Survey, inspection and delivery firms need a base that carries their equipment around sites and yards, on paving, gravel and kerbs, in rain. It often works in aisles too narrow to turn in. The product is a battery-driven mobile base with four-wheel steering and four-wheel drive. It must drive like a car, diagonally and sideways, and spin on the spot.

The equipment covers the whole top, so batteries must be changed with it in place and without shutting down. Equipment frames, up to 1 m long, clamp down with M6 slot nuts for 8 mm slots, in two rows 378 mm apart. The customers' charging station has two sprung contacts, one 50 mm above the other, on a head that follows heights of 280 to 330 mm.

The maker is a sheet-metal and machining shop. Its milling tables take 500 mm, and there is no money for moulds or dies.

| Need | Target or limit |
|---|---|
| Payload | 150 kg |
| Slope, laden | 10°, driving, and standing without power |
| Step, laden | 100 mm |
| Top speed | at least 2 m/s |
| Emergency stop from top speed | within 1.2 m on the level |
| Pushing a stopped base, laden, level | at most 100 N |
| Energy on board, fully fitted | at least 4 kWh |
| Supply for equipment | 48 V at 8 A, 12 V at 2.5 A |
| Length, width, height | 1500, 1000, 650 mm |
| Mass with its smallest battery fit | at most 125 kg |
| Protection | IP55 |
| Volume | 100 a year |
| Build cost | at most 15,000 euros, with 5,000 euros of special tooling in all |

The designer's answer:

**What each wheel has to do**

A piece-by-piece estimate gives 114 kg with one 11 kg pack, so I size with that. Laden, that is 264 kg, or 647 N a wheel.

- Slope: 2590 N × sin 10° = 450 N, plus 65 N of rolling drag (2.5 %), is 515 N. With four packs it is 579 N.
- Step: I estimate a blow of 2.5 kN on one wheel that meets 100 mm at 0.7 m/s.

**Going sideways over gravel and kerbs**

| Choice | Alternative | Why it loses |
|---|---|---|
| Four wheels, each steered and driven | Skid steering | Cannot go sideways. With wheels 890 × 560 mm apart, spinning needs 453 N × 445/280 = 720 N a wheel; the tyre grips 453 N at a friction of 0.7 |
| | Roller-rimmed wheels | Going sideways, small rollers meet the kerb |
| Fork with a leg on each side of the tyre | One leg | The step's blow twists it with 2.5 kN × 0.1 m = 250 N m |
| Packs from the sides | Packs from above | The equipment is in the way |
| Loose, machined corner plates | Machining the welded frame | It is 1.2 m long; the tables take 500 mm |

The packs sit low between the axles. A 300 mm wide spine runs from their bay to each end and holds the motor drivers. With a wheel turned 90° and its spring fully compressed, the tyre passes the spine's lower edge by about 15 mm.

**A fork that springs and guides**

Each corner has four 14 mm rods in guide tubes, inside four coil springs of 4.1 N/mm. The payload sinks the base by 368 N / 16.4 N/mm = 22 mm, and three more packs by 5 mm, of the 37 mm available. Another 8 mm of droop lets a wheel follow a hollow.

Bush and guide band are 72 mm apart unladen and about 95 mm laden. There is no damper, so a 30 mm polyurethane sleeve on each rod catches a wheel that drops off an edge.

**Turning a loaded wheel that stands still**

At a friction of 0.7 and a mean scrub radius of about 36 mm, a standing wheel needs 647 × 0.7 × 0.036 = 16 N m. A 200 W frameless motor and a 100:1 strain-wave gear sit on the steering axis. The drive is set to 30 N m rated and 90 N m peak, inside the gear's 40 and 107. Turning our own housings round bought motor and gear kits keeps that work in our shop, which serves the cost aim.

One crossed roller ring carries the fork. At full droop the blow gives 2.5 kN × 0.274 m = 685 N m; the ring bears 29.5 kN × 0.085 m / 2 = 1250 N m. The worst of the eight crown screws sees 4 × 665 / (8 × 0.065) = 5.1 kN where they enter the ring, under 10 kN of preload.

The wheel's cable runs down the hollow axis. Steering works over ±90°, and a pin stops it at 125° to save the cable.

**Driving and holding inside the wheel**

A 600 W hub motor drives through a 5:1 planetary gear: 22 N m rated, 66 N m peak. Four wheels give 4 × 22 / 0.15 = 587 N rated. Without the gear, the motor's 4.7 N m would give 125 N.

A 4.5 N m spring-applied brake acts before the gear, so four hold 4 × 4.5 × 5 / 0.15 = 600 N. The outer wheel bearing takes 2.5 × 51/92 = 1.4 kN of the blow, within a 6003's static rating of about 3.2 kN.

Flats on the axle pass 66 N m into two 4 mm arms. The pressure there peaks at 660 MPa or more, so the arms are wear steel.

**A frame that is never machined**

Two 40 × 100 mm beams lie under the equipment's clamping rows, and six beams, 40 mm high, cross below them. Each corner is built on a 230 × 132 × 12 mm plate that fits our tables. Four M8 screws hold it through sleeves with 1 mm of float. The four beams that carry corners are 50 mm wide with 5 mm walls, the two at the bay 40 mm with 2 mm. The extra width points to the steering housings and stays 2 mm clear of them. The bay beams stop 2 mm short of the bumper carriers, as flush ends would leave the coating no room.

**Power, stopping and cables**

Four 48 V, 24 Ah packs give 4.6 kWh; shipping one keeps the price down. Each has its own dock and fuse. With one pack fitted, the drivers draw less so that its 60 A limit holds.

The stop button has two normally closed contacts. The motors brake at 3.5 m/s², then a contactor opens and the spring brakes hold. Downhill with four packs this asks 297 × (3.5 + 1.7) = 1540 N of the 1760 N peak. Sideways, such a stop tips a base whose laden centre of mass is above 280 × 9.66 / 5.2 = 520 mm. That is lower than the rails, so once the base heads more than 15° off straight, the controller is to hold it to 0.8 m/s and set the drivers to stop it at 1 m/s². The springs let it lean 45 mm over the 560 mm track, which counts as another 9.66 × 45 / 560 = 0.8 m/s². It then tips above 280 × 9.66 / (1 + 1.7 + 0.8) = 770 mm. In bends the controller is to slow the base until speed² / radius is 1 m/s² at most, which gives the same height. A full stop straight downhill pitches it 45 mm over the 890 mm wheelbase, which counts as another 0.5 m/s², and tips it above 445 × 9.66 / (3.5 + 1.7 + 0.5) = 750 mm. So the handbook bars every load that brings the centre of mass above 750 mm.

Each wheel cable makes a flat loop round the steering unit and an S beside the springs, to take up both motions.

**Pieces and how they are made**

At 100 a year, with 5,000 euros for tooling, everything comes from stock shapes and general machines.

| Pieces | Material | Process, and what it asks |
|---|---|---|
| Beams, rails | 6063-T6; corner beams 6061-T6 | Sawn, drilled; rivet nuts where the walls are thin, threads in the corner beams |
| Bay, trays, spine, skins, deck, boxes | 5052-H32, 1.5 to 2.5 mm | Laser, bent or rolled; open folds |
| Corner plates, crowns, sliders | 6061-T6 | Milled from plate |
| Steering housings, hubs | 6061-T6 | Turned; in each half of a hub, bearing seat and joint in one holding |
| Steering shafts, guide tubes | 7075-T6 | Turned |
| Rods, axles | 42CrMo4 | Turned; rods ground and chromed |
| Springs | Spring steel | Coiled |
| Bumpers, pack stops | HDPE | Corners routed, straight lengths sawn |
| Vents, bezels, caps, lamp hoods | ASA | Printed |
| Charging contacts | Brass in acetal | Laser; milled |

Motors, gears, brakes, bearings, tyres, drivers, packs, sensors and connectors are bought. The tyres are airless.

**Putting it together and getting back in**

The frame is welded in a jig and coated. Roof, electronics box, bay and spines go in, then the bumper carriers. The corners, finished on the bench, come up from below and are bolted from above, through the beams. Harness, skins, deck and rails follow.

A wheel comes off at its own plug. Packs slide out behind the side doors. The electronics box opens only with equipment, rails and deck off; I accept that to keep it dry above the packs.

**Check against the brief**

| Target | Verdict |
|---|---|
| All four ways of driving | Met: ±90° at every wheel; a spin needs 58° |
| Payload 150 kg | Met on the level with the load centred and the laden centre of mass at most 750 mm high: 10 mm of spring travel left with four packs. An off-centre load uses this up, so it has to be tested. On the 10° slope, a load that high takes 506 × 750 / (2 × 890 × 16.4) = 13 mm more at the lower wheels, and 21 mm with the base sideways on the slope, so they sit on their buffers: stiffer springs have to be worked out |
| Slope 10° | Driving on paving, to be tested: 579 N needed, 587 N given, only 1 % in hand with four packs, which 4 kg of stronger brakes would use up. Gravel drags more and calls on the motors' short-time torque, so it has to be tested. Standing without power, missed: new brakes hold 600 N against 506 N, but wear can eat that margin. They must grow to 1.5 × 506 × 0.15 / 20 = 5.7 N m each, whose room in the hub has to be worked out |
| Step 100 mm | Missed from rest, where about 50 mm is estimated; rolling at 0.7 m/s, to be tested. Climbing from rest takes wheels about twice as large, with twice the torque, and these don't fit the brief: two in line, turned sideways, need 2 × 600 = 1200 mm of the 1000 mm width, and under the steering units they raise the base to 567.5 + 300 = 868 mm, over the 650 mm allowed. The buyer must say whether a run-up or a larger base will do |
| Speed | Met: 2.2 m/s, where the drivers cap the 2.6 m/s that the motors reach |
| Stop | To be tested: from the capped 2.2 m/s, 2.2² / 7 = 0.69 m of braking, which leaves 0.23 s for the drivers to react; from 2.6 m/s it would take 0.97 m and leave 0.09 s |
| Pushing | To be tested: about 70 N, brakes released by a switch behind the left door |
| Energy | Met: 4.6 kWh |
| Changing batteries | Met: from the sides, while running; a sole pack comes out only after a fresh one is docked |
| Equipment supply | Met: 48 V 10 A, 12 V 3 A |
| Clamping rows | Met: 378 mm apart, 1200 mm long, with 8.2 mm slots |
| Charging station | Met: bars 50 mm apart, their middle at 293 to 320 mm |
| Size | Met: 1306 × 876 × 567.5 mm |
| Mass | Not shown until a base is weighed: 114 kg is an estimate, 9 % under the limit, and stronger brakes add to it |
| IP55 | To be tested: foam seal squeeze, and water at the power board's standoffs |
| Volume, tooling | The processes suit 100 a year and need no moulds or dies; the welding jig is not costed, and must be, against the 5,000 euros |
| Build cost | Not costed; stock shapes, our own steering housings and one shipped pack serve it, but parts and hours have to be added up against the 15,000 euros |

The corner beams are worked hardest beside their welds, where welded metal bears 105 to 115 MPa, and a beam that yields can drop the load. As 40 mm square tube with 3 mm walls they would see an estimated 104 to 115 MPa on the step. At 50 × 40 × 5 mm their section modulus is 8.30 cm³ instead of 4.86, so the step gives 61 to 67 MPa, against the 105 / 1.5 = 70 MPa that I allow. That is too close for an estimate, and it leaves out the M6 holes for the spine, in the lower wall right below the welds. The stress there has to be worked out, and the walls thickened if it passes 70 MPa. Then the beams need a load test, before the other tests. On a long laden descent with full packs, the brake resistors warm up and the base slows to 0.5 m/s.

The model that follows has none of the larger wheels, stronger brakes and stiffer springs, and five steps hold up its release:

1. Ask about the run-up, as larger wheels would change most of it.
2. Work out the corner beams' stress at the holes for the spine, then load them.
3. Work out the room in the hub, and choose the brakes and the springs.
4. Program the limits for speed, bends and sideways stops, and test them with a high load.
5. Cost the build and the welding jig, weigh a base, and run the other tests in the table.

design.py (build123d, millimetres) builds the pieces and their assembly, and ends with product, the parts list, where each made piece names the folder of its shop programs. Its other words: bodies: what moves as one, the first standing still; joins: how the copies of a body hold; joints: a tree, each at 0 in the pose drawn; flexible: thin and springy; stops: copies that meet at the end of a range; couples: gears, screws, belts and cables; rolls: how it runs on the floor; springs: their two ends; cables: drawn only; order: each copy with the way it comes from, and how far; show: about six seconds of the product at work; along: threaded on before the wire is fixed; carries: the load of its use; yearly: how many are made in a year; spec: the ratings, loads, sizes and flows of such a product; drives: what moves each axis; tools: tool points with their payload. Part 1 of 5:

FILE: design.py
"""Four-wheel-steer, four-wheel-drive carrier. The rear, with the stop button, is +x; the left side is -y."""
from collections import defaultdict
from math import atan2, cos, degrees, radians, sin, tan

from build123d import *


# ---- Axes
WHEELBASE, TRACK, AXLE_Z = 890, 560, 150
STEER_RANGE, STEER_STOP, DROOP, BUMP = 90, 125, 8, 37  # hard stop, and spring travel either way from the unladen height
STEER_RATIO, HUB_RATIO = 100, 5

# ---- Body
BODY_X, BODY_Y, CUT_X, CUT_Y, CORNER_R = 624, 409, 100, 137, 60
SKIN_Z, DECK_Z, SHEET, THIN = 408, 550, 2, 1.5
SEAM_X, SEAM_Y, SEAM = 240, 220, 1
SLOT_X, SLOT_L, SLOT_W, SLOT_ZS = 346, 161, 11, (462, 502)
SKIN_SCREW_X, SKIN_SCREW_Y, SKIN_SCREW_Z = 256, 236, 416
RIB_W, RIB_T = 24, 4
RIB_SCREWS, PANEL_SCREW = [(256, 398), (517, 391), (614, 230)], (160, 398)
PANEL_FLANGE, PANEL_BOLT_Y = 24, 393
FITTING_Z, SONAR_X, SONAR_Y, SONAR_Z, SONAR_THREAD = 480, 210, 236, 520, 18
STOP_Y, POWER_Y, SOCKET_Y, STOP_THREAD, POWER_THREAD = -79, 79, 130, 22, 18
SOCKET_FLANGE, SOCKET_PITCH, SOCKET_BORE = 32, 25, 22
STRIP_L, STRIP_W, STRIP_Z = 314, 14, 539
REAR_BOLT_Z = 515
STUD_YS, STUD_Z = (-120, 0, 120), 422
FRONT_BEZEL, FRONT_BEZEL_Y, FRONT_BEZEL_Z, REAR_BEZEL = (148, 93), 110, 484, (87, 87)
BEZEL_RIM, BEZEL_WALL, BEZEL_SCREW_INSET, THROAT = 10, 2.4, 4, 52
FRONT_THROAT, REAR_THROAT = Pos(31, 0, -22) * Rot(0, -30, 0), Pos(0, 0, -18)
VENT_W, VENT_H, VENT_T, VENT_Z, VENT_OPEN, VENT_SCREW_X, LOUVRES = 119, 67, 9, 482, (98, 52), 54, 7
HATCH_X, HATCH_L, HATCH_W, HATCH_LAP = -422, 68, 148, 14
RAIL_Y, RAIL_L, RAIL_W, RAIL_H, RAIL_BOLT_XS, CAP_L = 189, 1200, 36, 16, (-480, 0, 480), 17
RAIL_SLOT, RAIL_ROOM, RAIL_LIP, RAIL_FLOOR = 8.2, 16.5, 3, 5  # 8 mm T-slot for M6 slot nuts
RAIL_VOID_Y, RAIL_VOID, TONGUE, INSERT = 13, (5.5, 11), (14, 15.8, 7.4), (3, 4, 4)
BUMPER_Z, BUMPER_OUT = 385, 29
BUMPER_H = SKIN_Z - BUMPER_Z
BAND_T, BAND_H = 4, 49
BRACKET_T, BRACKET_W, BRACKET_BOLT_Y, BAND_BOLT_Z, SLOT_PLAY = 3, 36, 378, 394, 4  # the slots take up what the welded frame strays
BUMPER_SCREW_XS, BUMPER_SCREW_YS = (275, 460), (-150, 0, 150)

# ---- Ladder frame
BEAM, BEAM_WALL, BEAM_Z, LONG_H = 40, 2, 410, 100
CORNER_W, CORNER_WALL = 50, 5  # the beams that carry the corners are wider and have the thicker wall
END_T, END_OFFSET, NOSE_H, PANEL_STOP_H = 6, 10, 20, 15
BAND_X, BAND_Y = BODY_X - SHEET - BAND_T, BODY_Y - SHEET - BAND_T
LONG_X0, LONG_X1 = -RAIL_L / 2, BODY_X - SHEET - END_T
BAY_BEAM_X, MID_BEAM_X, MID_BEAM_Y, END_BEAM_X, END_BEAM_Y = 225, 350, 395, 540, 342
PLATE_L, PLATE_W, PLATE_T, PLATE_NOTCH = END_BEAM_X - MID_BEAM_X + BEAM, 132, 12, (35, 54)
PLATE_BOLT_Y, BEAM_SLEEVE, SLEEVE_SEAT, M8_WASHER = 45, (10, 16, 37), 16.5, (8.4, 16, 1.6)
BEAM_INNER_R, RIVET_NUT_D = 1, 9

# ---- Battery bay and spine
BAY_X, BAY_Y, BAY_Z, DOOR_LEAN, DOOR_H, DOOR_T = 205, 331, 229, 17, 184, 2
BAY_T, SILL_Y, ROOF_X, ROOF_Y, BAY_BOLT_YS = 2.5, 326.5, 240, 383, (-340, -120, 120, 340)
ROOF_WINDOW, ROOF_WINDOW_YS, WEEP_HOLE = (320, 102), (-76, 70), 3
HINGE_X, HINGE_L, HINGE_PITCH, HINGE_SCREW, HINGE_PIN = 135, 30, 18, 12, (2, -3)
DOOR_OPEN, CATCH_Y, CATCH_SIZE, CATCH_PITCH, STRIKE_UP, STRIKE = 100, 354, (30, 36, 13), 18, 176, (5, 14)
SEAL_DEPTH, SEAL_SQUEEZE, SEAL_W = 6.5, 1.5, 5.5
BAY_VENT_Z, BAY_VENT_SLOT, BAY_VENT_KNOB = 355, (28, 4), (3.6, 6, 10)
BAY_VENT_Y = 356  # far enough from the wall's edge for the laser and the door's seal
BAY_VENT, RELEASE_AT = (8, 36, 3), (-120, -345)  # the brakes' release switch is behind the left door
TRAY_X, TRAY_W, TRAY_Y0, TRAY_Y1, TRAY_SIDE, TRAY_BACK = 100, 189, 26, 322.5, 25, 60
FLARE_Y, FLARE_L, FLARE_ANGLE, TRAY_WINDOW = 300, 16, 18, (66, 240)
PACK_W, PACK_L, PACK_H, PACK_LOCK_Y, DOCK_Z, DOCK_PITCH, DOCK_T = 184, 252, 155, 309, 42, 60, 14
DOCK_NOSE, DOCK_CONTACT, DOCK_PIN_PITCH, PACK_CHAMFER = (44, 20, 13), (6, 8, 20), 26, 5
DOCK_COLLAR, DOCK_CAVITY, DOCK_GAP, DOCK_LEAD_UP = (40, 18, 3), (11, 13, 20), 2, 3.5  # the gap is left to a pack that is home
PACK_STOP_X, PACK_STOP_PITCH = 68, 44
TUB_Y, TUB_Z, TUB_X1 = 150, 287, 556
TUB_FLANGE, TUB_BOLT_Y, CHIN_BOLT = 30, 167, (535, 110)
DRIVER_X, DRIVER_Y, DRIVER, DRIVER_PITCH = 350, 65, (150, 96, 36), (130, 76)
DRIVER_SOCKETS = {"power": -61, "steering": -35, "bus in": -10, "bus out": 15, "wheel": 60}
PLUG_DEPTH, PLUG, POWER_PLUG = 8, (17, 21, 28), (23, 27, 40)  # thread, outside, height
RESISTOR_Y, RESISTOR_ZS, RESISTOR, RESISTOR_PITCH, RESISTOR_GLAND = 50, (372, 320), (46, 160, 18), 140, (13, 8)
CHIN_X, CHIN_LEAN, CHIN_Y, CHIN_TOP_Y, CHIN_FLARE = 575, 25, 148, 190, 30
LAMP_Y, LAMP_UP, LAMP_L, LAMP_W, LAMP_H, LENS, LENS_Y, LAMP_SCREW_X = 94, 71, 118, 44, 13, (84, 16), -5, 48
BLOCK_X, BLOCK_Z, BLOCK_L, BLOCK_H, BLOCK_T, BLOCK_SCREWS = 620, 320, 222, 90, 10, (208, 67)
BAR_L, BAR_H, BAR_T, BAR_PITCH, BAR_SCREW_PITCH, BAR_SINK, BAR_EYE, BAR_EYE_D = 178, 36, 3, 50, 60, 2.5, (82, 12), 3
MOUNT_SCREWS, MOUNT_LEAD_UP, MOUNT_LEAD_HOLE = [(x, up) for x in (-80, 80) for up in (22, 62)], 42, 24
MOUNT_ROOM, DIODE, DIODE_PITCH, LUG_T, LUG_BARREL, SLEEVE = (76, 59), (26, 36, 12), 52, 0.8, (4.5, 8), (3.2, 6, 10)

# ---- Electronics
BOX_X, BOX_Y, BOX_H, BOX_FLANGE, BOX_GAP = 175, 140, 105, 20, 0.6
GASKET_T, SPACER = 3, (4.3, 10, 2)  # the spacers stop the lid when the foam is squeezed by a third
LID_SCREWS = [(x, s * (BOX_Y + 11)) for x in (-150, -50, 50, 150) for s in (-1, 1)] + [(s * (BOX_X + 11), y) for y in (-100, 0, 100) for s in (-1, 1)]
GLAND_PITCH, GLAND_Y, ENTRY_UP, ENTRY_WINDOW, ENTRY_PITCH = 36, -10, 68, (164, 22), 180
ENTRY_Y = {"release": -70, "panel": -50, "bus": -30, "signal": -10, "charge": 10, "left drive": 30, "right drive": 50, "payload": 70}
PCB_T, STANDOFF, PCB_INSET = 1.6, 8, 5
POWER_PCB, POWER_PCB_AT, CONTROL_PCB, CONTROL_PCB_AT = (240, 120), (0, 76), (150, 106), (-90, -78)
PACK_STUD_XS, PACK_STUD_Y, STUD_H = (-66, -48, -30, -12, 12, 30, 48, 66), -52, 10  # plus and minus in turn
DRIVE_PLUGS, CONTACTOR_PLUGS, AUX_PLUGS = [(103, 42), (103, 14)], [(0, -14), (0, 20)], (103, -38)
PAYLOAD_PLUG, RELEASE_PLUG = (103, -12), (-110, -12)
CONTROL_PLUGS = {"supply": (58, 44), "coil": (40, 44), "payload": (26, 44), "rear bus": (66, 18), "rear panel": (66, -14), "stop": (56, -44),
                 "front bus": (-66, 18), "front panel": (-66, -14), "receiver": (-40, 44), "release": (-56, 44), "packs": (-56, -44)}
CONTACTOR_AT, CONTACTOR_PITCH, CONVERTER_AT, CONVERTER_PITCH = (25, -80), 68, (115, -80), 86
PAYLOAD_SWITCH_AT, PAYLOAD_SWITCH_PITCH, PAYLOAD_SWITCH = (147, 82), 58, (30, 40, 16)

# ---- Fork; z = 0 is the top of the crown for crown and tubes, and the axle for rods and sliders
CROWN_Z, CROWN_T = 390, 18
LEG_Y, LEG_INSET, ROD_X, SPRING_D, SPRING_WIRE = 92, 16, 18, 34, 3.8  # the inner leg stands further from the tyre
SLIDER_TOP, BOSS_Z, BOSS, BOSS_CHAMFER = 62, 15, 30, 6
DROPOUT_Y, DROPOUT_T, DROPOUT_Z, DROPOUT_FRONT = 70, 12, -16, 24
EAR_X, EAR_ZS, EAR_R, EAR_T = 37, (-4, 46), 7, 8
TUBE_D, TUBE_THREAD, TUBE_PRESS, TUBE_FLANGE, TUBE_NUT = 25, 24, 0.04, (34, 3), (32, 6)
SPRING_L = CROWN_Z - CROWN_T - TUBE_FLANGE[1] - AXLE_Z - SLIDER_TOP
SPRING_FREE, SPRING_COILS = 168, 19  # 4.1 N/mm each: at the fitted length they carry the unladen body
ROD_D, ROD_FOOT_D, ROD_SEAT_DEPTH, ROD_BORE, HEAD_D, HEAD_L = 14, 12, 35, (8.2, 78), 17.4, 10
ROD_HEXAGON = (8.1, 8)  # across flats and deep, for an 8 mm ISO 2936 key
TUBE_BORE, TUBE_DRILL, BUFFER, PLUG_L = 18, 17.5, (24, 8), 3
TUBE_REAMED = TUBE_BORE + 0.03  # the hard anodising and the press into the crown close the bore again, and the guide band stays free in it
REBOUND = (13.7, 17, 30)  # a long sleeve, snug on the rod under its head: with no damper, it alone catches a wheel that drops off an edge
HEAD_ROOM = 8  # from rod to plug when the buffer touches: twice what the buffer gives
BUSH, WIPER, GUIDE_BAND, BAND_GROOVE_W = (14, 16, 20), (14, 19, 4), (15, 17.96, 5.8), 6
TUBE_L = CROWN_Z - AXLE_Z - SLIDER_TOP - BUFFER[1] - BUMP
HEAD_Z = CROWN_Z + TUBE_NUT[1] - PLUG_L - HEAD_ROOM - BUMP - HEAD_L - AXLE_Z
TUBE_ROOM = CROWN_Z - AXLE_Z - HEAD_Z + DROOP + REBOUND[2]
CROWN_BOSS, LEAD_GROOVE, LEAD_HOLE, SPIGOT_D, SPIGOT_L, CROWN_BORE = 88, (10, 8, 40), 18, 24, 5, (11, 7)
LEAD_Z, GROMMET_Y, LOOP_Y, CLIP_X, PEG, WHEEL_PLUG = -CROWN_T - 6, 30, 76.5, 28, (5, 8), (15, 56)
POWER_CABLE, MOTOR_CABLE, PACK_CORE, SERVO_CABLE, BUS_CABLE, STOP_CABLE, SMALL_LEAD = 10, 7.5, 6.5, 6, 6, 5, 4
ARM_T, ARM_W, ARM_PIN, WASHER_D, WASHER_T = 4, 50, (18, 5), 26, 3

# ---- Steering unit; z = 0 is the top of the crown
DISC_T, DISC_R, LUG_R, PIN_R, PIN_D, PIN_L = 4, 42, 74, 68, 8, 18
RING, RING_Z, RING_INNER_PCD, RING_OUTER_PCD = (55, 120, 15), 18, 65, 105  # crossed roller ring, size 85
PLATE_TOP = BEAM_Z - CROWN_Z
PLATE_Z, RING_TOP, RING_SEAT_D = PLATE_TOP - PLATE_T, RING_Z + RING[2], RING[1] + 0.04
MAIN_SEAL, MAIN_SEAL_Z, SEAL_LIP_D, HOUSING_D, FLANGE_TOP = (80, 95, 8), 9.5, 91, 126, 39
SHAFT_TOP, FLEX_PCD, FLEX_SPIGOT, WIRE_TUBE, TUBE_FOOT_D, TUBE_FOOT_Z = 26, 26, (19, 3), (14, 17), 16, 10
SPLINE_Z, SPLINE_T, SPLINE_D, SPLINE_PCD, WAVE_BORE, WAVE_FLAT = 47, 8, 70, 62, 22, 10.2
SPLINE_TOP = SPLINE_Z + SPLINE_T
FOOT_D, FOOT_Z, FOOT_TOP, FOOT_PCD = 94, 51, 61, 84
CIRCLIP, CIRCLIP_GROOVE_W, DOWEL, DOWEL_DEPTH = (21, 26, 1.2), 1.3, (5, 12), 5  # DIN 471 for 22 mm
PIN_PRESS = 0.02  # the open holes of the stop pin and the sliders' dowels are reamed under size, since only their grip holds them
MOTOR_D, STATOR_D, STATOR_Z, STATOR_L, MAGNET_BORE = 75, 60, 72, 22, 28
B6805, LOW_BEARING_Z, TOP_BEARING_Z, WAVE_WASHER, MOTOR_GLAND_Z = (25, 37, 7), 61, 102, (33, 36.7, 1.2), 102
MOTOR_TOP, SHIELD_TOP, CAP_TOP, CAP_PCD, ENCODER_PCD, ENCODER_D, CAP_BORE = 112, 115, 137, 68, 50, 57, 61
B6803, CAP_BEARING_Z, CAP_SEAL, LOOP_Z = (17, 26, 5), 128, (17, 23, 3), 152
ENCODER_RING_D, OUTPUT_RING_Z, OUTPUT_RING_T, TUBE_COLLAR, ROTOR_BORE = 38, 123, 4, (18, 2), 18.5  # the collar sets the ring's 1 mm air gap

# ---- Wheel; z runs outward along the axle from the middle of the tyre
TYRE_R, TYRE_HALF, TREAD_R, TREAD_PITCHES, GROOVE_W = AXLE_Z, 58, 120, 12, 2.5
BEAD_R, BEAD_SQUEEZE = 67, 2  # the tyre's bore before it is stretched, and what the rim's flanges squeeze it a side
GRIP = 0.007  # what bearing seats are under size a side
SEAT_R, RIM_R, BEAD_Z, RIM_Z, DISH_R, DISH_Z, HUB_BOSS_R, HUB_BOSS_Z = 70, 78, 48, 56, 66, 32, 22, 64
LIP_R, LIP_Z, COVER_DISC_R, COVER_GROOVE_Z, DISH_FILLET = 72, 52, 57, -50, 4
JOINT_Z, HUB_BORE_R, COVER_PCD, GEAR_R, GEAR_Z, GEAR_W = -40, 62, 132, 61, 5, 14
B6003, B6903, HUB_SEAL, OUTER_BEARING_Z, INNER_BEARING_Z = (17, 35, 10), (17, 30, 7), (17, 30, 6), 36, -56
COLLAR_D, COLLAR_Z, KEY, KEY_Z, AXLE_BORE, AXLE_BORE_Z = 22, -14, (5, 14), 28, 8, -35
PHASE_WIRE, HALL_LEAD, BRAKE_LEAD, PORT_D, PORT_Z, PORT_BORE, PORT_GROMMET_L = 2.6, 2.8, 1.6, 9, -39.5, 7.2, 6
BRAKE, BRAKE_Z, BRAKE_PCD, BRAKE_DISC, BRAKE_DISC_Z, BELL_HUB, BELL_FLATS = (40, 72, 19), -30, 56, (65, 2.6), -16, 38, 35
GEAR_PIN, GEAR_PIN_DEPTH, RELIEF, RELIEF_Z = (5, 10), 2, (4.5, 24), -22
STATOR_SEAT, AXLE_CLIP, AXLE_GROOVE_W = (-34, -18), (16.2, 20.6, 1), 1.1  # DIN 471 for 17 mm
AXLE_THREAD, AXLE_FLATS, AXLE_OUT, AXLE_IN = 14, 11, 101, -123
OUTER_SHOULDER, INNER_SHOULDER, COVER_BOSS_Z = DROPOUT_Y - WASHER_T, WASHER_T - DROPOUT_Y - LEG_INSET, -HUB_BOSS_Z - LEG_INSET

# ---- Metric threads: pitch, and clearance hole
PITCH = {2.5: 0.45, 3: 0.5, 4: 0.7, 5: 0.8, 6: 1, 8: 1.25, 12: 1.5}
CLEAR = {3: 3.4, 4: 4.5, 5: 5.5, 6: 6.6, 8: 9}
CLINCH = {3: (4.2, 6.3, 1.5), 4: (5.4, 7.9, 2), 5: (6.4, 8.7, 2), 6: (8.7, 11, 4)}  # shank, body, height

UP, DOWN = (0, 0, 1), (0, 0, -1)
ON_FLOOR, HANGING = (Align.CENTER, Align.CENTER, Align.MIN), (Align.CENTER, Align.CENTER, Align.MAX)
BOTH_WAYS = [Location(), Rot(0, 0, 180)]
FLIP = Rot(180, 0, 0)


# ---- Sketches and features that many pieces share

def facing(point, normal):
    """A place on an upright wall: z out of it, y up."""
    return Plane(point, x_dir=Vector(UP).cross(Vector(normal)), z_dir=normal).location


def circle_of(pcd, count, z=0, start=0):
    return [Pos(pcd / 2 * cos(a), pcd / 2 * sin(a), z) for a in (radians(start + 360 * k / count) for k in range(count))]


def grid(x_pitch, y_pitch, z=0):
    return [Pos(x * x_pitch / 2, y * y_pitch / 2, z) for x in (-1, 1) for y in (-1, 1)]


def beside(points, gap):
    """The polyline that runs gap to the left of points."""
    points = [Vector(p) for p in points]
    lefts = [Vector(UP).cross(b - a).normalized() for a, b in zip(points, points[1:])]
    return [p + (a + b) * gap / (1 + a.dot(b)) for p, a, b in zip(points, lefts[:1] + lefts, lefts + lefts[-1:])]


def folded(plane, points, t, radius=None):
    """The section of a bent sheet, which lies to the left of points."""
    radius, near, far = radius or t, [Vector(p) for p in points], beside(points, t)
    with BuildSketch(plane) as section:
        Polygon(*near, *far[::-1], align=None)
        for k in range(1, len(near) - 1):
            turns_left = (near[k] - near[k - 1]).cross(near[k + 1] - near[k]).Z > 0
            for corner, r in ((near[k], radius + t * turns_left), (far[k], radius + t * (not turns_left))):
                fillet(section.vertices().sort_by_distance(corner)[0], r)
    return section.sketch


def chamfered(profile):
    """The corners of a turned profile (r, z, chamfer), with each chamfer as its two ends."""
    points = []
    for before, here, after in zip(profile[-1:] + profile, profile, profile[1:] + profile[:1]):
        p = Vector(here[:2])
        points += [p + (Vector(q[:2]) - p).normalized() * here[2] for q in (before, after)] if len(here) > 2 else [p]
    return [(p.X, p.Y) for p in points]


def half_section(profile):
    with BuildSketch(Plane.XZ) as section:
        Polygon(*chamfered(profile), align=None)
    return section.sketch


def holes(places, d, depth):
    with Locations(*places):
        Cylinder(d / 2, depth, align=HANGING, mode=Mode.SUBTRACT)


def drilled_depth(d, depth):
    return depth + 3 * PITCH[d]


def blind_threads(places, d, depth):
    holes(places, d, depth)
    holes(places, d - PITCH[d], drilled_depth(d, depth))


def countersunk(places, d, depth):
    holes(places, CLEAR[d], depth)
    with Locations(*places):
        Cone(CLEAR[d] / 2, 1.12 * d, 1.12 * d - CLEAR[d] / 2, align=HANGING, mode=Mode.SUBTRACT)


def quarter_line(out):
    """A quarter of the body's outline, from the side to the end, out mm outside the skins."""
    return beside([(0, BODY_Y), (BODY_X - CUT_X, BODY_Y), (BODY_X, BODY_Y - CUT_Y), (BODY_X, 0)], out)


def corner_strip(out, t, x0, y0, z=0):
    """A strip t wide round one corner, from x0 on the side to y0 on the end; its outer edge is out mm outside the skins."""
    side, first, second, end = quarter_line(out)
    return folded(Plane.XY.offset(z), [(end.X, y0), second, first, (x0, side.Y)], t, CORNER_R + out - t)


def on_diagonal(hand, z, out=0):
    """The middle of the flat on a rear corner; hand is 1 on the right and -1 on the left."""
    _, first, second, _ = quarter_line(0)
    along, turn = (second - first).normalized(), atan2(CUT_Y, CUT_X)
    middle = (first + second) / 2 + along * CORNER_R * (tan(turn / 2) - tan((radians(90) - turn) / 2)) / 2
    return facing((middle.X, hand * middle.Y, z), (CUT_Y, hand * CUT_X, 0)) * Pos(0, 0, out)


def on_side(x, z, hand=1, out=0):
    return facing((x, hand * (BODY_Y + out), z), (0, hand, 0))


def on_end(y, z, out=0):
    return facing((BODY_X + out, y, z), (1, 0, 0))


# ---- Ladder frame: welded aluminium tube, with rivet nuts

def tube_section(plane, w, h, wall):
    with BuildSketch(plane) as section:
        RectangleRounded(w, h, wall + BEAM_INNER_R)
        RectangleRounded(w - 2 * wall, h - 2 * wall, BEAM_INNER_R, mode=Mode.SUBTRACT)
    return section.sketch


LONG_BEAM_NUTS = [Pos(x, 0, LONG_H / 2) for x in RAIL_BOLT_XS]
BAY_BEAM_NUTS = [Pos(0, y, -BEAM / 2) * FLIP for y in (-PANEL_BOLT_Y, *BAY_BOLT_YS, PANEL_BOLT_Y)]
TUB_BEAM_THREADS = [Pos(0, y, -BEAM / 2) * FLIP for y in (-TUB_BOLT_Y, TUB_BOLT_Y)]
MID_BEAM_THREADS = TUB_BEAM_THREADS + [Pos(0, y, -BEAM / 2) * FLIP for y in (-BRACKET_BOLT_Y, BRACKET_BOLT_Y)]
SLEEVE_HOLES = [Pos(0, side * TRACK / 2 + s * PLATE_BOLT_Y, BEAM / 2) for side in (-1, 1) for s in (-1, 1)]
NOSE_L = BAND_X - END_BEAM_X - BEAM / 2


def make_long_beam():
    with BuildPart() as beam:
        extrude(tube_section(Plane.YZ.offset(LONG_X0), BEAM, LONG_H, BEAM_WALL), LONG_X1 - LONG_X0)
        holes(LONG_BEAM_NUTS, RIVET_NUT_D, BEAM_WALL)
    return beam.part


def corner_beam(half, toward, threads):
    """Its extra width lies toward the steering unit, 1 for +x and -1 for -x; its wall is thick enough for M6 threads."""
    with BuildPart() as beam:
        middle = Plane(facing((toward * (CORNER_W - BEAM) / 2, 0, 0), (0, -1, 0)))
        extrude(tube_section(middle, CORNER_W, BEAM, CORNER_WALL), half, both=True)
        holes(threads, 6, CORNER_WALL)
        holes(SLEEVE_HOLES, SLEEVE_SEAT, CORNER_WALL)
        holes(SLEEVE_HOLES, BEAM_SLEEVE[0], BEAM)
    return beam.part


def make_bay_beam():
    """Stops short of the bumper carriers by the play of their slots."""
    with BuildPart() as beam:
        extrude(tube_section(Plane.XZ, BEAM, BEAM, BEAM_WALL), BAND_Y - SLOT_PLAY / 2, both=True)
        holes(BAY_BEAM_NUTS, RIVET_NUT_D, BEAM_WALL)
    return beam.part


def make_middle_beam():
    return corner_beam(MID_BEAM_Y, 1, MID_BEAM_THREADS)


def make_end_beam():
    return corner_beam(END_BEAM_Y, -1, TUB_BEAM_THREADS)


def make_beam_sleeve():
    """Keeps a corner's screw from crushing the beam, and leaves it 1 mm of float."""
    with BuildPart() as sleeve:
        Cylinder(BEAM_SLEEVE[1] / 2, BEAM_SLEEVE[2], align=ON_FLOOR)
        holes([FLIP], BEAM_SLEEVE[0], BEAM_SLEEVE[2])
    return sleeve.part


def make_nose_bar():
    with BuildPart() as bar:
        Box(NOSE_L, BEAM, NOSE_H, align=(Align.MIN, Align.CENTER, Align.MIN))
    return bar.part


PANEL_STOP_L = BODY_X - SHEET + LONG_X0


def make_panel_stop():
    with BuildPart() as stop:
        Box(PANEL_STOP_L, BEAM, PANEL_STOP_H, align=(Align.MIN, Align.CENTER, Align.MIN))
    return stop.part


BEAM_END_THREAD = Pos(0, -END_OFFSET, END_T)


def make_beam_end():
    with BuildPart() as plate:
        Box(BEAM, BEAM, END_T, align=ON_FLOOR)
        holes([BEAM_END_THREAD], 5, END_T)
    return plate.part


# ---- Bumpers and their carrier

BUMPER_MID = BUMPER_Z + BUMPER_H / 2
END_BUMPER_SCREWS = [on_end(y, BUMPER_MID, -SHEET) * FLIP for y in BUMPER_SCREW_YS]


def corner_bumper_screws(hand, z=BUMPER_MID):
    sides = [on_side(x, z, hand, -SHEET) for x in BUMPER_SCREW_XS]
    return [p * FLIP for p in (*sides, on_diagonal(hand, z, -SHEET), on_end(hand * SKIN_SCREW_Y, z, -SHEET))]


def skin_screws(hand, out=0):
    return [on_side(SKIN_SCREW_X, SKIN_SCREW_Z, hand, out), on_end(hand * SKIN_SCREW_Y, SKIN_SCREW_Z, out)]


BAND_BOLTS = [on_side(MID_BEAM_X, BAND_BOLT_Z, hand, -SHEET) for hand in (-1, 1)]
BAND_THREADS = skin_screws(1, -SHEET) + skin_screws(-1, -SHEET)


def make_bumper_carrier():
    side, first, second, _ = quarter_line(-SHEET)
    right = [second, first, Vector(SEAM_X + SEAM, side.Y)]
    line = [(p.X, -p.Y) for p in right[::-1]] + right
    with BuildPart() as band:
        extrude(folded(Plane.XY.offset(BUMPER_Z), line, BAND_T, CORNER_R - SHEET - BAND_T), BAND_H, dir=UP)
        holes([p * FLIP for p in END_BUMPER_SCREWS + corner_bumper_screws(1) + corner_bumper_screws(-1)], CLEAR[5], BAND_T)
        holes([on_end(y, STUD_Z, -SHEET) for y in STUD_YS], CLEAR[4], BAND_T)
        holes(BAND_THREADS, 4, BAND_T)
        holes(BAND_BOLTS, 5, BAND_T)
    return band.part


def make_carrier_bracket():
    """Hangs under a middle beam; it is set against the carrier before its screws are tightened."""
    with BuildPart() as bracket:
        extrude(folded(Plane.YZ, [(BAND_Y, BUMPER_Z + 1), (BAND_Y, BEAM_Z), (BRACKET_BOLT_Y - 12, BEAM_Z)], BRACKET_T), BRACKET_W / 2, both=True)
        with BuildSketch(Plane(Pos(0, BRACKET_BOLT_Y, BEAM_Z))):
            SlotCenterToCenter(SLOT_PLAY, CLEAR[6], rotation=90)
        with BuildSketch(Plane(facing((0, BAND_Y, BAND_BOLT_Z), (0, 1, 0)))):
            SlotCenterToCenter(SLOT_PLAY, CLEAR[5])
        extrude(amount=-BRACKET_T, mode=Mode.SUBTRACT)
    return bracket.part


BUMPER_W, BUMPER_PILOT, TIP_ROOM = BUMPER_OUT + SHEET, (3.6, 18), (12, 3)
BAND_BOLT_TIP = on_side(MID_BEAM_X, 0, 1, -SHEET) * FLIP
END_BUMPER_PILOTS = [facing((0, y, 0), (-1, 0, 0)) for y in BUMPER_SCREW_YS]


def make_corner_bumper():
    with BuildPart() as bumper:
        extrude(corner_strip(BUMPER_OUT, BUMPER_W, SEAM_X + SEAM, SEAM_Y + SEAM / 2), BUMPER_H / 2, both=True)
        holes(corner_bumper_screws(1, 0), *BUMPER_PILOT)
        holes([BAND_BOLT_TIP], *TIP_ROOM)
    return bumper.part


def make_end_bumper():
    with BuildPart() as bumper:
        Box(BUMPER_W, 2 * SEAM_Y - 3 * SEAM, BUMPER_H, align=(Align.MIN, Align.CENTER, Align.CENTER))
        holes(END_BUMPER_PILOTS, *BUMPER_PILOT)
    return bumper.part


# ---- Skins, deck and rails

SKIN_H = DECK_Z - SKIN_Z
VENT_SCREWS = [Pos(x, 0, 0) for x in (-VENT_SCREW_X, VENT_SCREW_X)]
SMALL_PILOT = (2.7, 8)


def corner_skin(hand):
    with BuildPart() as skin:
        extrude(corner_strip(0, SHEET, SEAM_X + SEAM / 2, SEAM_Y + SEAM / 2, SKIN_Z), SKIN_H, dir=UP)
        with BuildSketch(*[Plane(on_side(SLOT_X, z)) for z in SLOT_ZS]):
            SlotOverall(SLOT_L, SLOT_W)
        extrude(amount=-SHEET, mode=Mode.SUBTRACT)
        with BuildSketch(Plane(on_diagonal(1, VENT_Z))):
            RectangleRounded(VENT_OPEN[0] - 2, VENT_OPEN[1], 3)
        extrude(amount=-SHEET, mode=Mode.SUBTRACT)
        holes([on_diagonal(1, VENT_Z) * p for p in VENT_SCREWS], 4, SHEET)
        holes([on_end(SONAR_Y, SONAR_Z)], SONAR_THREAD + 0.4, SHEET)
        holes(skin_screws(1), CLEAR[4], SHEET)
        if hand < 0:
            mirror(about=Plane.XZ, mode=Mode.REPLACE)
    return skin.part


def make_corner_skin_a():
    return corner_skin(1)


def make_corner_skin_b():
    return corner_skin(-1)


RIB_THREADS = [Pos(x, y, RIB_T / 2) for x, y in RIB_SCREWS]


def make_corner_rib():
    with BuildPart() as rib:
        extrude(corner_strip(-SHEET, RIB_W, SEAM_X + SEAM, SEAM_Y + SEAM), RIB_T / 2, both=True)
        holes(RIB_THREADS, 4, RIB_T)
    return rib.part


def make_side_panel():
    inner = BODY_Y - PANEL_FLANGE
    with BuildPart() as panel:
        extrude(folded(Plane.YZ, [(inner, SKIN_Z), (BODY_Y, SKIN_Z), (BODY_Y, DECK_Z), (inner, DECK_Z)], SHEET), SEAM_X - SEAM / 2, both=True)
        holes([on_side(x, FITTING_Z) for x in (-SONAR_X, SONAR_X)], SONAR_THREAD + 0.4, SHEET)
        holes([Pos(s * PANEL_SCREW[0], PANEL_SCREW[1], DECK_Z) for s in (-1, 1)], CLINCH[4][0], SHEET)
        holes([Pos(s * BAY_BEAM_X, PANEL_BOLT_Y, SKIN_Z + SHEET) for s in (-1, 1)], CLEAR[6], SHEET)
    return panel.part


FRONT_BEZELS = [on_end(-FRONT_BEZEL_Y, FRONT_BEZEL_Z), on_end(FRONT_BEZEL_Y, FRONT_BEZEL_Z) * Rot(0, 0, 180)]
REAR_BEZELS = [on_end(0, FITTING_Z)]
SOCKETS = [on_end(y, FITTING_Z) for y in (-SOCKET_Y, SOCKET_Y)]
SOCKET_SCREWS = [place * p for place in SOCKETS for p in grid(SOCKET_PITCH, SOCKET_PITCH)]
REAR_BOLTS = [on_end(s * (RAIL_Y - END_OFFSET), REAR_BOLT_Z) for s in (-1, 1)]


def bezel_screws(size, places=(Location(),), z=0):
    return [place * p for place in places for p in grid(size[0] - 2 * BEZEL_SCREW_INSET, size[1] - 2 * BEZEL_SCREW_INSET, z)]


def end_panel(bezel, bezels):
    """What the front and the rear panel have in common."""
    with BuildPart() as panel:
        with BuildSketch(Plane(on_end(0, 0))):
            with Locations((0, SKIN_Z)):
                Rectangle(2 * SEAM_Y - SEAM, SKIN_H, align=(Align.CENTER, Align.MIN))
            with Locations((0, STRIP_Z)):
                SlotOverall(STRIP_L + 0.4, STRIP_W + 0.4, mode=Mode.SUBTRACT)
        extrude(amount=-SHEET)
        with BuildSketch(*[Plane(p) for p in bezels]):
            RectangleRounded(bezel[0] - 2 * BEZEL_RIM + 6, bezel[1] - 2 * BEZEL_RIM + 6, 5)
        extrude(amount=-SHEET, mode=Mode.SUBTRACT)
        holes(bezel_screws(bezel, bezels), CLINCH[3][0], SHEET)
        holes([on_end(y, STUD_Z) for y in STUD_YS], 4, SHEET)
    return panel.part


def make_front_panel():
    with BuildPart() as panel:
        add(end_panel(FRONT_BEZEL, FRONT_BEZELS))
        holes([on_end(0, FITTING_Z)], SONAR_THREAD + 0.4, SHEET)
    return panel.part


def make_rear_panel():
    with BuildPart() as panel:
        add(end_panel(REAR_BEZEL, REAR_BEZELS))
        holes([on_end(STOP_Y, FITTING_Z)], STOP_THREAD + 0.3, SHEET)  # IEC 60947-5-1 D22 hole
        holes([on_end(POWER_Y, FITTING_Z)], POWER_THREAD + 0.4, SHEET)
        holes(SOCKETS, SOCKET_BORE + 0.4, SHEET)
        holes(SOCKET_SCREWS, CLINCH[3][0], SHEET)
        holes(REAR_BOLTS, CLEAR[5], SHEET)
    return panel.part


def bezel(size, throat):
    mouth = [s - 2 * BEZEL_RIM for s in size]
    with BuildPart() as funnel:
        with BuildSketch():
            RectangleRounded(*size, 3)
        extrude(amount=SHEET)
        with BuildSketch():
            RectangleRounded(*[s + 2 * BEZEL_WALL for s in mouth], 5)
        with BuildSketch(Plane(throat)):
            RectangleRounded(THROAT + 4 * BEZEL_WALL, THROAT + 3 * BEZEL_WALL, 5)
        loft()
        with BuildSketch(Plane.XY.offset(SHEET)):
            RectangleRounded(*mouth, 3)
        with BuildSketch(Plane(throat)):
            RectangleRounded(THROAT, THROAT, 3)
        loft(mode=Mode.SUBTRACT)
        with BuildSketch(Plane(throat)):
            RectangleRounded(THROAT + 4 * BEZEL_WALL, THROAT + 3 * BEZEL_WALL, 5)
            RectangleRounded(THROAT, THROAT, 3, mode=Mode.SUBTRACT)
        extrude(amount=-SHEET)
        holes(bezel_screws(size, z=SHEET), CLEAR[3], SHEET)
    return funnel.part


def make_front_bezel():
    return bezel(FRONT_BEZEL, FRONT_THROAT)


def make_rear_bezel():
    return bezel(REAR_BEZEL, REAR_THROAT)


def make_window():
    with BuildPart() as pane:
        with BuildSketch():
            RectangleRounded(THROAT + 3 * BEZEL_WALL, THROAT + 3 * BEZEL_WALL, 5)
        extrude(amount=-SHEET)
    return pane.part


def make_vent():
    pitch = VENT_OPEN[1] / LOUVRES
    with BuildPart() as vent:
        with BuildSketch() as outline:
            Rectangle(VENT_W, VENT_H)
            chamfer(outline.vertices(), 8)
        extrude(amount=VENT_T)
        chamfer(vent.faces().sort_by(Axis.Z)[-1].edges(), 2.5)
        with BuildSketch(Plane.YZ):
            with GridLocations(pitch, 1, LOUVRES, 1):
                Polygon((0.2, 0), (3.6, 0), (2.2, VENT_T), (-3.4, VENT_T), align=None)
        extrude(amount=VENT_OPEN[0] / 2, both=True, mode=Mode.SUBTRACT)
        Box(4, VENT_OPEN[1] + 2, VENT_T, align=ON_FLOOR)
        holes([p * FLIP for p in VENT_SCREWS], *SMALL_PILOT)
    return vent.part


DECK_SCREWS = [Pos(sx * x, sy * y, THIN) for x, y in (*RIB_SCREWS, PANEL_SCREW) for sx in (-1, 1) for sy in (-1, 1)]
HATCH_STUDS = grid(HATCH_L + HATCH_LAP, HATCH_W - HATCH_LAP)


def make_deck():
    quarter = quarter_line(0)[1:3]
    half = [*quarter, *[Vector(p.X, -p.Y) for p in quarter[::-1]]]
    with BuildPart() as deck:
        with BuildSketch() as outline:
            Polygon(*[*half, *[-p for p in half]][::-1], align=None)
            fillet(outline.vertices(), CORNER_R)
            with Locations((HATCH_X, 0)):
                RectangleRounded(HATCH_L, HATCH_W, 2, mode=Mode.SUBTRACT)
        extrude(amount=THIN)
        holes(DECK_SCREWS, CLEAR[4] + 0.7, THIN)  # wide holes let the deck settle on the skins
        holes([Pos(x, y, THIN) for x in RAIL_BOLT_XS for y in (-RAIL_Y, RAIL_Y)], CLEAR[6] + 2, THIN)
        holes([Pos(HATCH_X, 0, THIN) * p for p in HATCH_STUDS], 4, THIN)
    return deck.part


def make_hatch():
    with BuildPart() as hatch:
        with BuildSketch():
            RectangleRounded(HATCH_L + 2 * HATCH_LAP, HATCH_W + HATCH_LAP, 5)
        extrude(amount=-SHEET)
        holes(HATCH_STUDS, CLEAR[4], SHEET)
    return hatch.part


def rail_section():
    with BuildSketch() as section:
        RectangleRounded(RAIL_W, RAIL_H, 1.5, align=(Align.CENTER, Align.MIN))
        with Locations((0, RAIL_FLOOR)):
            RectangleRounded(RAIL_ROOM, RAIL_H - RAIL_FLOOR - RAIL_LIP, 1, align=(Align.CENTER, Align.MIN), mode=Mode.SUBTRACT)
            Rectangle(RAIL_SLOT, RAIL_H, align=(Align.CENTER, Align.MIN), mode=Mode.SUBTRACT)
        with Locations((-RAIL_VOID_Y, RAIL_H / 2), (RAIL_VOID_Y, RAIL_H / 2)):
            RectangleRounded(*RAIL_VOID, 1, mode=Mode.SUBTRACT)
    return section.sketch


RAIL_HEAD_HOLE, RAIL_BOLTS = 14, [Pos(x, 0, RAIL_FLOOR) for x in RAIL_BOLT_XS]
CAP_INSERT = Pos(-TONGUE[0] / 2, 0, RAIL_H - RAIL_LIP - TONGUE[2]) * FLIP


def make_rail():
    with BuildPart() as rail:
        extrude(Plane.YZ * rail_section(), RAIL_L / 2, both=True)
        countersunk(RAIL_BOLTS, 6, RAIL_FLOOR)  # slot nuts slide over the heads
        holes([Pos(x, 0, RAIL_H) for x in RAIL_BOLT_XS], RAIL_HEAD_HOLE, RAIL_LIP)
    return rail.part

def make_rail_cap():
    """A set screw in its tongue clamps it in the T-slot, so that it comes off for slide-in nuts."""
    with BuildPart() as cap:
        with BuildSketch(Plane.XZ):
            Polygon((0, 0), (CAP_L, 0), (CAP_L - 9, RAIL_H), (0, RAIL_H), align=None)
        extrude(amount=RAIL_W / 2, both=True)
        with Locations((CAP_L, 0, 0)):
            Box(12, 16, 4, align=ON_FLOOR, mode=Mode.SUBTRACT)
        with BuildSketch(Plane.YZ):
            with Locations((-RAIL_VOID_Y, RAIL_H / 2), (RAIL_VOID_Y, RAIL_H / 2)):
                RectangleRounded(RAIL_VOID[0] - 0.5, RAIL_VOID[1] - 0.5, 1.5)  # locating pegs
        extrude(amount=-12)
        with Locations((0, 0, RAIL_H - RAIL_LIP)):
            Box(*TONGUE, align=(Align.MAX, Align.CENTER, Align.MAX))
        holes([CAP_INSERT], CLEAR[3], TONGUE[2])
        holes([CAP_INSERT], *INSERT[1:])
    return cap.part


# ---- Battery bay

DOOR = Pos(0, -BAY_Y, BAY_Z) * Rot(90 + DOOR_LEAN, 0, 0)  # the left door's outer face
HINGE_AXIS = Vector(0, -BAY_Y - HINGE_PIN[0], BAY_Z + HINGE_PIN[1])
HINGE_SCREW_XS = [s * HINGE_X + k * HINGE_PITCH / 2 for s in (-1, 1) for k in (-1, 1)]
FLOOR_HINGE_SCREWS = [Pos(x, HINGE_SCREW - BAY_Y, BAY_Z) * FLIP for x in HINGE_SCREW_XS]
DOOR_HINGE_SCREWS = [Pos(x, HINGE_SCREW, 0) for x in HINGE_SCREW_XS]
ROOF_Z = BEAM_Z - THIN
CATCH, STRIKE_HOLE, STRIKE_THREAD = Pos(0, -CATCH_Y, ROOF_Z), Pos(0, STRIKE_UP, 0), 7.5
CATCH_SCREWS = [Pos(s * CATCH_PITCH / 2, 0, 0) for s in (-1, 1)]
GLANDS = [Pos(k * GLAND_PITCH, GLAND_Y, 0) for k in range(-4, 5)]
BAY_BOLTS = [Pos(s * BAY_BEAM_X, y, 0) for s in (-1, 1) for y in BAY_BOLT_YS]
TRAYS = [turn * Pos(x, 0, BAY_Z + BAY_T) for turn in BOTH_WAYS for x in (-TRAY_X, TRAY_X)]
PACK_LOCK = Pos(0, -PACK_LOCK_Y, 0)
DOCK = facing((0, -TRAY_Y0 - THIN, DOCK_Z), (0, -1, 0))
DOCK_SCREWS = [DOCK * Pos(s * DOCK_PITCH / 2, 0, 0) for s in (-1, 1)]
DOCK_PINS = [Pos(s * DOCK_PIN_PITCH / 2, 0, 0) for s in (-1, 1)]
BAY_THREADS = [turn * p for turn in BOTH_WAYS for p in FLOOR_HINGE_SCREWS]
BAY_VENTS = [facing((-BAY_X, s * BAY_VENT_Y, BAY_VENT_Z), (-1, 0, 0)) * Rot(0, 0, s * DOOR_LEAN) for s in (-1, 1)]
RELEASE_SWITCH = Pos(*RELEASE_AT, ROOF_Z) * FLIP
PACK_BACK = TRAY_Y0 + THIN + DOCK_T
PACK_STOPS = [tray * Pos(s * PACK_STOP_X, 0, 0) for tray in TRAYS[:2] for s in (-1, 1)]
PACK_STOP_PILOTS = [Pos(0, s * PACK_STOP_PITCH / 2, 0) * FLIP for s in (-1, 1)]
PACK_STOP_SCREWS = [stop * p * Pos(0, 0, BAY_T) for stop in PACK_STOPS for p in PACK_STOP_PILOTS]


def make_bay():
    top, slope = ROOF_Z, tan(radians(DOOR_LEAN))
    floor_y, low, high = SILL_Y, BAY_Z + 2 * BAY_T, top - 2 * BAY_T
    edge = [(floor_y, BAY_Z), (floor_y, low), (floor_y + (high - low) * slope, high), (floor_y + (high - low) * slope, top)]
    wall = [(BAY_X, BAY_Z), (BAY_X, top - BAY_T), (ROOF_X, top - BAY_T)]
    with BuildPart() as bay:
        extrude(folded(Plane.XZ, [(-x, z) for x, z in wall[::-1]] + wall, BAY_T), ROOF_Y, both=True)
        with BuildSketch(Plane.YZ):
            Polygon(*edge, *[(-y, z) for y, z in edge[::-1]], align=None)
        extrude(amount=ROOF_X, both=True, mode=Mode.INTERSECT)
        holes([Pos(0, 0, top) * p for p in BAY_BOLTS], CLEAR[6], BAY_T)
        holes([tray * PACK_LOCK for tray in TRAYS], CLINCH[6][0], BAY_T)
        holes(BAY_THREADS, 3, BAY_T)
        holes(grid(2 * BAY_X - 34, TRAY_Y0, BAY_Z + BAY_T), WEEP_HOLE, BAY_T)
        holes(PACK_STOP_SCREWS, CLEAR[5], BAY_T)
        with BuildSketch(*[Plane(p) for p in BAY_VENTS]):
            SlotOverall(*BAY_VENT_SLOT, rotation=90)
        extrude(amount=-BAY_T, mode=Mode.SUBTRACT)
    return bay.part


def make_bay_roof():
    """The electronics box is bedded over its two windows."""
    with BuildPart() as roof:
        with BuildSketch():
            RectangleRounded(2 * ROOF_X, 2 * ROOF_Y, 3)
            with Locations(*[(0, y) for y in ROOF_WINDOW_YS]):
                RectangleRounded(*ROOF_WINDOW, 10, mode=Mode.SUBTRACT)
        extrude(amount=-THIN)
        holes(BAY_BOLTS, CLEAR[6], THIN)
        holes(GLANDS, 16.4, THIN)
        holes([Pos(RELEASE_AT)], POWER_THREAD + 0.4, THIN)
        holes([turn * Pos(0, -CATCH_Y, 0) * p for turn in BOTH_WAYS for p in CATCH_SCREWS], CLEAR[3], THIN)
    return roof.part


def make_bay_door():
    with BuildPart() as door:
        with BuildSketch():
            with Locations((0, 0.5)):
                RectangleRounded(2 * BAY_X, DOOR_H, 2, align=(Align.CENTER, Align.MIN))
        extrude(amount=-DOOR_T)
        holes(DOOR_HINGE_SCREWS, CLINCH[3][0], DOOR_T)
        holes([STRIKE_HOLE], 3, DOOR_T)
    return door.part


def make_pack_tray():
    """Its floor runs out to the sill, and its walls end in flares that lead the pack in. The tab carries the dock, whose cores leave by its window."""
    half, start, end = TRAY_W / 2, PACK_BACK + 0.5, FLARE_Y - 3
    flare = [(half + FLARE_L * sin(radians(FLARE_ANGLE)), -FLARE_Y - FLARE_L * cos(radians(FLARE_ANGLE))), (half, -FLARE_Y), (half, -end)]
    with BuildPart() as tray:
        extrude(folded(Plane.XZ.offset(start), [(-half, TRAY_SIDE), (-half, 0), (half, 0), (half, TRAY_SIDE)], THIN), end - start, dir=(0, -1, 0))
        for line in (flare, [(-x, y) for x, y in flare[::-1]]):
            extrude(folded(Plane.XY.offset(TRAY_SIDE), line, THIN), TRAY_SIDE - 7, dir=DOWN)
        with Locations((0, -end, 0)):
            Box(TRAY_W - 4 * THIN, TRAY_Y1 - end, THIN, align=(Align.CENTER, Align.MAX, Align.MIN))
        extrude(folded(Plane.YZ, [(-start, 0), (-TRAY_Y0, 0), (-TRAY_Y0, TRAY_BACK)], THIN), DOCK_PITCH / 2 + 20, both=True)
        with BuildSketch():
            with Locations(*[(s * TRAY_W / 5, -(start + end) / 2) for s in (-1, 1)]):
                SlotOverall(*TRAY_WINDOW[::-1], rotation=90)
            with Locations(*[(s * (x - TRAY_X), -TRAY_Y1) for x in HINGE_SCREW_XS[2:] for s in (-1, 1)]):
                SlotCenterToCenter(8, 6, rotation=90)  # room for the tips of the hinges' screws
        extrude(amount=THIN, mode=Mode.SUBTRACT)
        holes([Pos(0, 0, THIN) * PACK_LOCK], 8, THIN)
        with BuildSketch(Plane(DOCK)):
            RectangleRounded(DOCK_COLLAR[0] + 1, DOCK_COLLAR[1] + 1, 2.5)
        extrude(amount=-THIN, mode=Mode.SUBTRACT)
        holes(DOCK_SCREWS, CLINCH[3][0], THIN)
    return tray.part


def make_pack_stop():
    """A length of the bumpers' bar between two facing packs: they land on its ends, and never on their docks."""
    with BuildPart() as stop:
        Box(BUMPER_W, 2 * PACK_BACK, BUMPER_H, align=ON_FLOOR)
        holes(PACK_STOP_PILOTS, *BUMPER_PILOT)
    return stop.part


# ---- Spine and chins; drawn at the rear

TUB_BOLTS = [Pos(x, s * TUB_BOLT_Y, 0) for x in (MID_BEAM_X, END_BEAM_X) for s in (-1, 1)]
DRIVERS = [Pos(DRIVER_X, s * DRIVER_Y, TUB_Z + SHEET) for s in (-1, 1)]
DRIVER_SCREWS = [driver * p for driver in DRIVERS for p in grid(*DRIVER_PITCH)]
RESISTORS = [facing((TUB_X1 - SHEET, -s * RESISTOR_Y, z), (-1, 0, 0)) * Rot(0, 0, 90 * s) for s, z in zip((-1, 1), RESISTOR_ZS)]  # on the end wall, away from the drivers
RESISTOR_FEET = [Pos(0, s * RESISTOR_PITCH / 2, 0) for s in (-1, 1)]
RESISTOR_SCREWS = [resistor * p for resistor in RESISTORS for p in RESISTOR_FEET]
CHIN_BOLTS = [Pos(CHIN_BOLT[0], s * CHIN_BOLT[1], TUB_Z) for s in (-1, 1)]
CHIN_Z = TUB_Z - SHEET
CHIN_KNEE = CHIN_Z + (BAND_X - CHIN_X) / tan(radians(CHIN_LEAN))
CHIN_SLOPE = facing((CHIN_X, 0, CHIN_Z), (1, 0, 0)) * Rot(CHIN_LEAN, 0, 0)
LAMPS = [CHIN_SLOPE * Pos(y, LAMP_UP, 0) for y in (-LAMP_Y, LAMP_Y)]
LAMP_SCREWS = [Pos(x, 0, 0) for x in (-LAMP_SCREW_X, LAMP_SCREW_X)]
LAMP_LEAD = Pos(0, LENS_Y, 0)


def make_spine_tub():
    side = [(TUB_Y, TUB_Z), (TUB_Y, BEAM_Z - SHEET), (TUB_Y + TUB_FLANGE, BEAM_Z - SHEET)]
    start, end = BAY_X + SEAM, TUB_X1 - 3 * SHEET
    with BuildPart() as tub:
        extrude(folded(Plane.YZ.offset(start), [(-y, z) for y, z in side[::-1]] + side, SHEET), end - start, dir=(1, 0, 0))
        extrude(folded(Plane.XZ, [(end, TUB_Z), (TUB_X1, TUB_Z), (TUB_X1, BEAM_Z - 12)], SHEET), TUB_Y - 2 * SHEET, both=True)
        with Locations((start, 0, BEAM_Z)):
            Box(ROOF_X + 3 - start, 3 * TUB_Y, 12, align=(Align.MIN, Align.CENTER, Align.MAX), mode=Mode.SUBTRACT)
        holes([Pos(0, 0, BEAM_Z) * p for p in TUB_BOLTS], CLEAR[6], SHEET)
        holes(DRIVER_SCREWS + RESISTOR_SCREWS, CLEAR[4], SHEET)
        holes([p * FLIP for p in CHIN_BOLTS], CLINCH[5][0], SHEET)
    return tub.part


def chin():
    """What the two chin plates have in common."""
    line = [(CHIN_BOLT[0] - 12, CHIN_Z), (CHIN_X, CHIN_Z), (BAND_X, CHIN_KNEE), (BAND_X, SKIN_Z - 1)]
    flare_top = (BAND_X - CHIN_X) / sin(radians(CHIN_LEAN)) - 8
    with BuildPart() as plate:
        extrude(folded(Plane.XZ, line, SHEET), CHIN_TOP_Y, both=True)
        with BuildSketch(Plane(CHIN_SLOPE)):
            with BuildLine():
                Polyline((CHIN_TOP_Y, flare_top), (CHIN_TOP_Y, -60), (CHIN_Y, -60), (CHIN_Y, CHIN_FLARE))
                TangentArc((CHIN_Y, CHIN_FLARE), (CHIN_TOP_Y, flare_top), tangent=(0, 1))
            make_face()
            mirror(about=Plane.YZ)
        extrude(amount=60, both=True, mode=Mode.SUBTRACT)
        with BuildSketch(*[Plane(p) for p in CHIN_BOLTS]):
            SlotCenterToCenter(SLOT_PLAY, CLEAR[5])
        extrude(amount=-SHEET, mode=Mode.SUBTRACT)
        holes([facing((BAND_X, y, BUMPER_MID), (1, 0, 0)) for y in BUMPER_SCREW_YS], CLEAR[5], SHEET)
    return plate.part


def make_front_chin():
    with BuildPart() as plate:
        add(chin())
        holes([lamp * p for lamp in LAMPS for p in LAMP_SCREWS], 4, SHEET)
        holes([lamp * LAMP_LEAD for lamp in LAMPS], 10, SHEET)
    return plate.part


MOUNT_HOLES = [CHIN_SLOPE * Pos(x, up, 0) for x, up in MOUNT_SCREWS]
BLOCK = facing((BLOCK_X, 0, BLOCK_Z), (1, 0, 0))
BARS = [Pos(0, s * BAR_PITCH / 2, BLOCK_T - BAR_SINK) for s in (-1, 1)]
BAR_SCREWS = [Pos(k * BAR_SCREW_PITCH, 0, 0) for k in (-1, 0, 1)]
BLOCK_THREADS, BLOCK_BORE = [bar * p for bar in BARS for p in BAR_SCREWS[::2]], (9, 4.5)
DIODE_SCREWS = [Pos(s * DIODE_PITCH / 2, 0, 0) * FLIP for s in (-1, 1)]
MOUNT_LEAD = CHIN_SLOPE * Pos(0, MOUNT_LEAD_UP, 0)


def make_rear_chin():
    with BuildPart() as plate:
        add(chin())
        holes(MOUNT_HOLES, 4, SHEET)
        holes([MOUNT_LEAD], MOUNT_LEAD_HOLE, SHEET)
    return plate.part


def make_lamp_hood():
    with BuildPart() as hood:
        with BuildSketch():
            RectangleRounded(LAMP_L, LAMP_W, 6)
        with BuildSketch(Plane.XY.offset(LAMP_H)):
            with Locations((0, 1)):
                RectangleRounded(LAMP_L - 14, LAMP_W - 10, 4)
        loft()
        with BuildSketch(Plane.XY.offset(LAMP_H)):
            with Locations(LAMP_LEAD):
                SlotOverall(LENS[0] + 0.4, LENS[1] + 0.4)
        extrude(amount=-8, mode=Mode.SUBTRACT)
        with Locations((0, 7, LAMP_H), (0, 13, LAMP_H)):
            Box(LAMP_L - 24, 2.5, 2, align=HANGING, mode=Mode.SUBTRACT)
        holes([LAMP_LEAD * FLIP], 8, LAMP_H)
        holes([p * FLIP for p in LAMP_SCREWS], *SMALL_PILOT)
    return hood.part


def make_contact_mount():
    top, bottom, foot = BLOCK_Z + BLOCK_H / 2, BLOCK_Z - BLOCK_H / 2, CHIN_Z + 3
    on_slope = lambda z: (CHIN_X + (z - CHIN_Z) * tan(radians(CHIN_LEAN)), z)
    with BuildPart() as mount:
        with BuildSketch(Plane.XZ):
            Polygon((BLOCK_X, bottom), (BLOCK_X, top), on_slope(top), on_slope(foot), align=None)
        extrude(amount=BLOCK_L / 2, both=True)
        with BuildSketch(Plane(BLOCK)):
            RectangleRounded(*MOUNT_ROOM, 5)  # room for the diode and its leads
        extrude(amount=CHIN_X - BLOCK_X, mode=Mode.SUBTRACT)
        holes([BLOCK * p for p in grid(*BLOCK_SCREWS)], 3.2, 11)
        holes([p * FLIP for p in MOUNT_HOLES], *SMALL_PILOT)
    return mount.part


def make_contact_block():
    with BuildPart() as block:
        with BuildSketch():
            RectangleRounded(BLOCK_L, BLOCK_H, 2)
        extrude(amount=BLOCK_T)
        with BuildSketch(*[Plane(p) for p in BARS]):
            RectangleRounded(BAR_L + 0.6, BAR_H + 0.6, 3.3)
        extrude(amount=BAR_SINK, mode=Mode.SUBTRACT)
        holes(BLOCK_THREADS, 3, BLOCK_T)
        holes(BARS, SLEEVE[1] + 0.2, BLOCK_T)
        holes(grid(*BLOCK_SCREWS, BLOCK_T), CLEAR[4], BLOCK_T)
        holes(grid(*BLOCK_SCREWS, BLOCK_T), *BLOCK_BORE)
        holes(DIODE_SCREWS, *SMALL_PILOT)
    return block.part


def make_contact_bar():
    with BuildPart() as bar:
        with BuildSketch():
            RectangleRounded(BAR_L, BAR_H, 3)
        extrude(amount=BAR_T)
        countersunk([Pos(0, 0, BAR_T) * p for p in BAR_SCREWS], 3, BAR_T)
        holes([Pos(*BAR_EYE, BAR_T)], BAR_EYE_D, BAR_T)
    return bar.part


# ---- Electronics box; z = 0 is its underside

ENTRIES = [turn * facing((BOX_X, 0, ENTRY_UP), (1, 0, 0)) for turn in BOTH_WAYS]
ENTRY_SCREWS = [Pos(s * ENTRY_PITCH / 2, 0, 0) for s in (-1, 1)]
BOX_THREADS = [entry * p for entry in ENTRIES for p in ENTRY_SCREWS]
BOX_UNITS = (CONTACTOR_AT, CONTACTOR_PITCH), (CONVERTER_AT, CONVERTER_PITCH), (PAYLOAD_SWITCH_AT, PAYLOAD_SWITCH_PITCH)
BOX_STUDS = [Pos(x, y + s * pitch / 2, 0) for (x, y), pitch in BOX_UNITS for s in (-1, 1)]


def board_holes(size, z=0):
    return grid(size[0] - 2 * PCB_INSET, size[1] - 2 * PCB_INSET, z)


POWER_POSTS = board_holes(POWER_PCB) + [Pos(0, s * (POWER_PCB[1] / 2 - PCB_INSET), 0) for s in (-1, 1)]
BOX_POSTS = [Pos(*POWER_PCB_AT) * p for p in POWER_POSTS] + [Pos(*CONTROL_PCB_AT) * p for p in board_holes(CONTROL_PCB)]
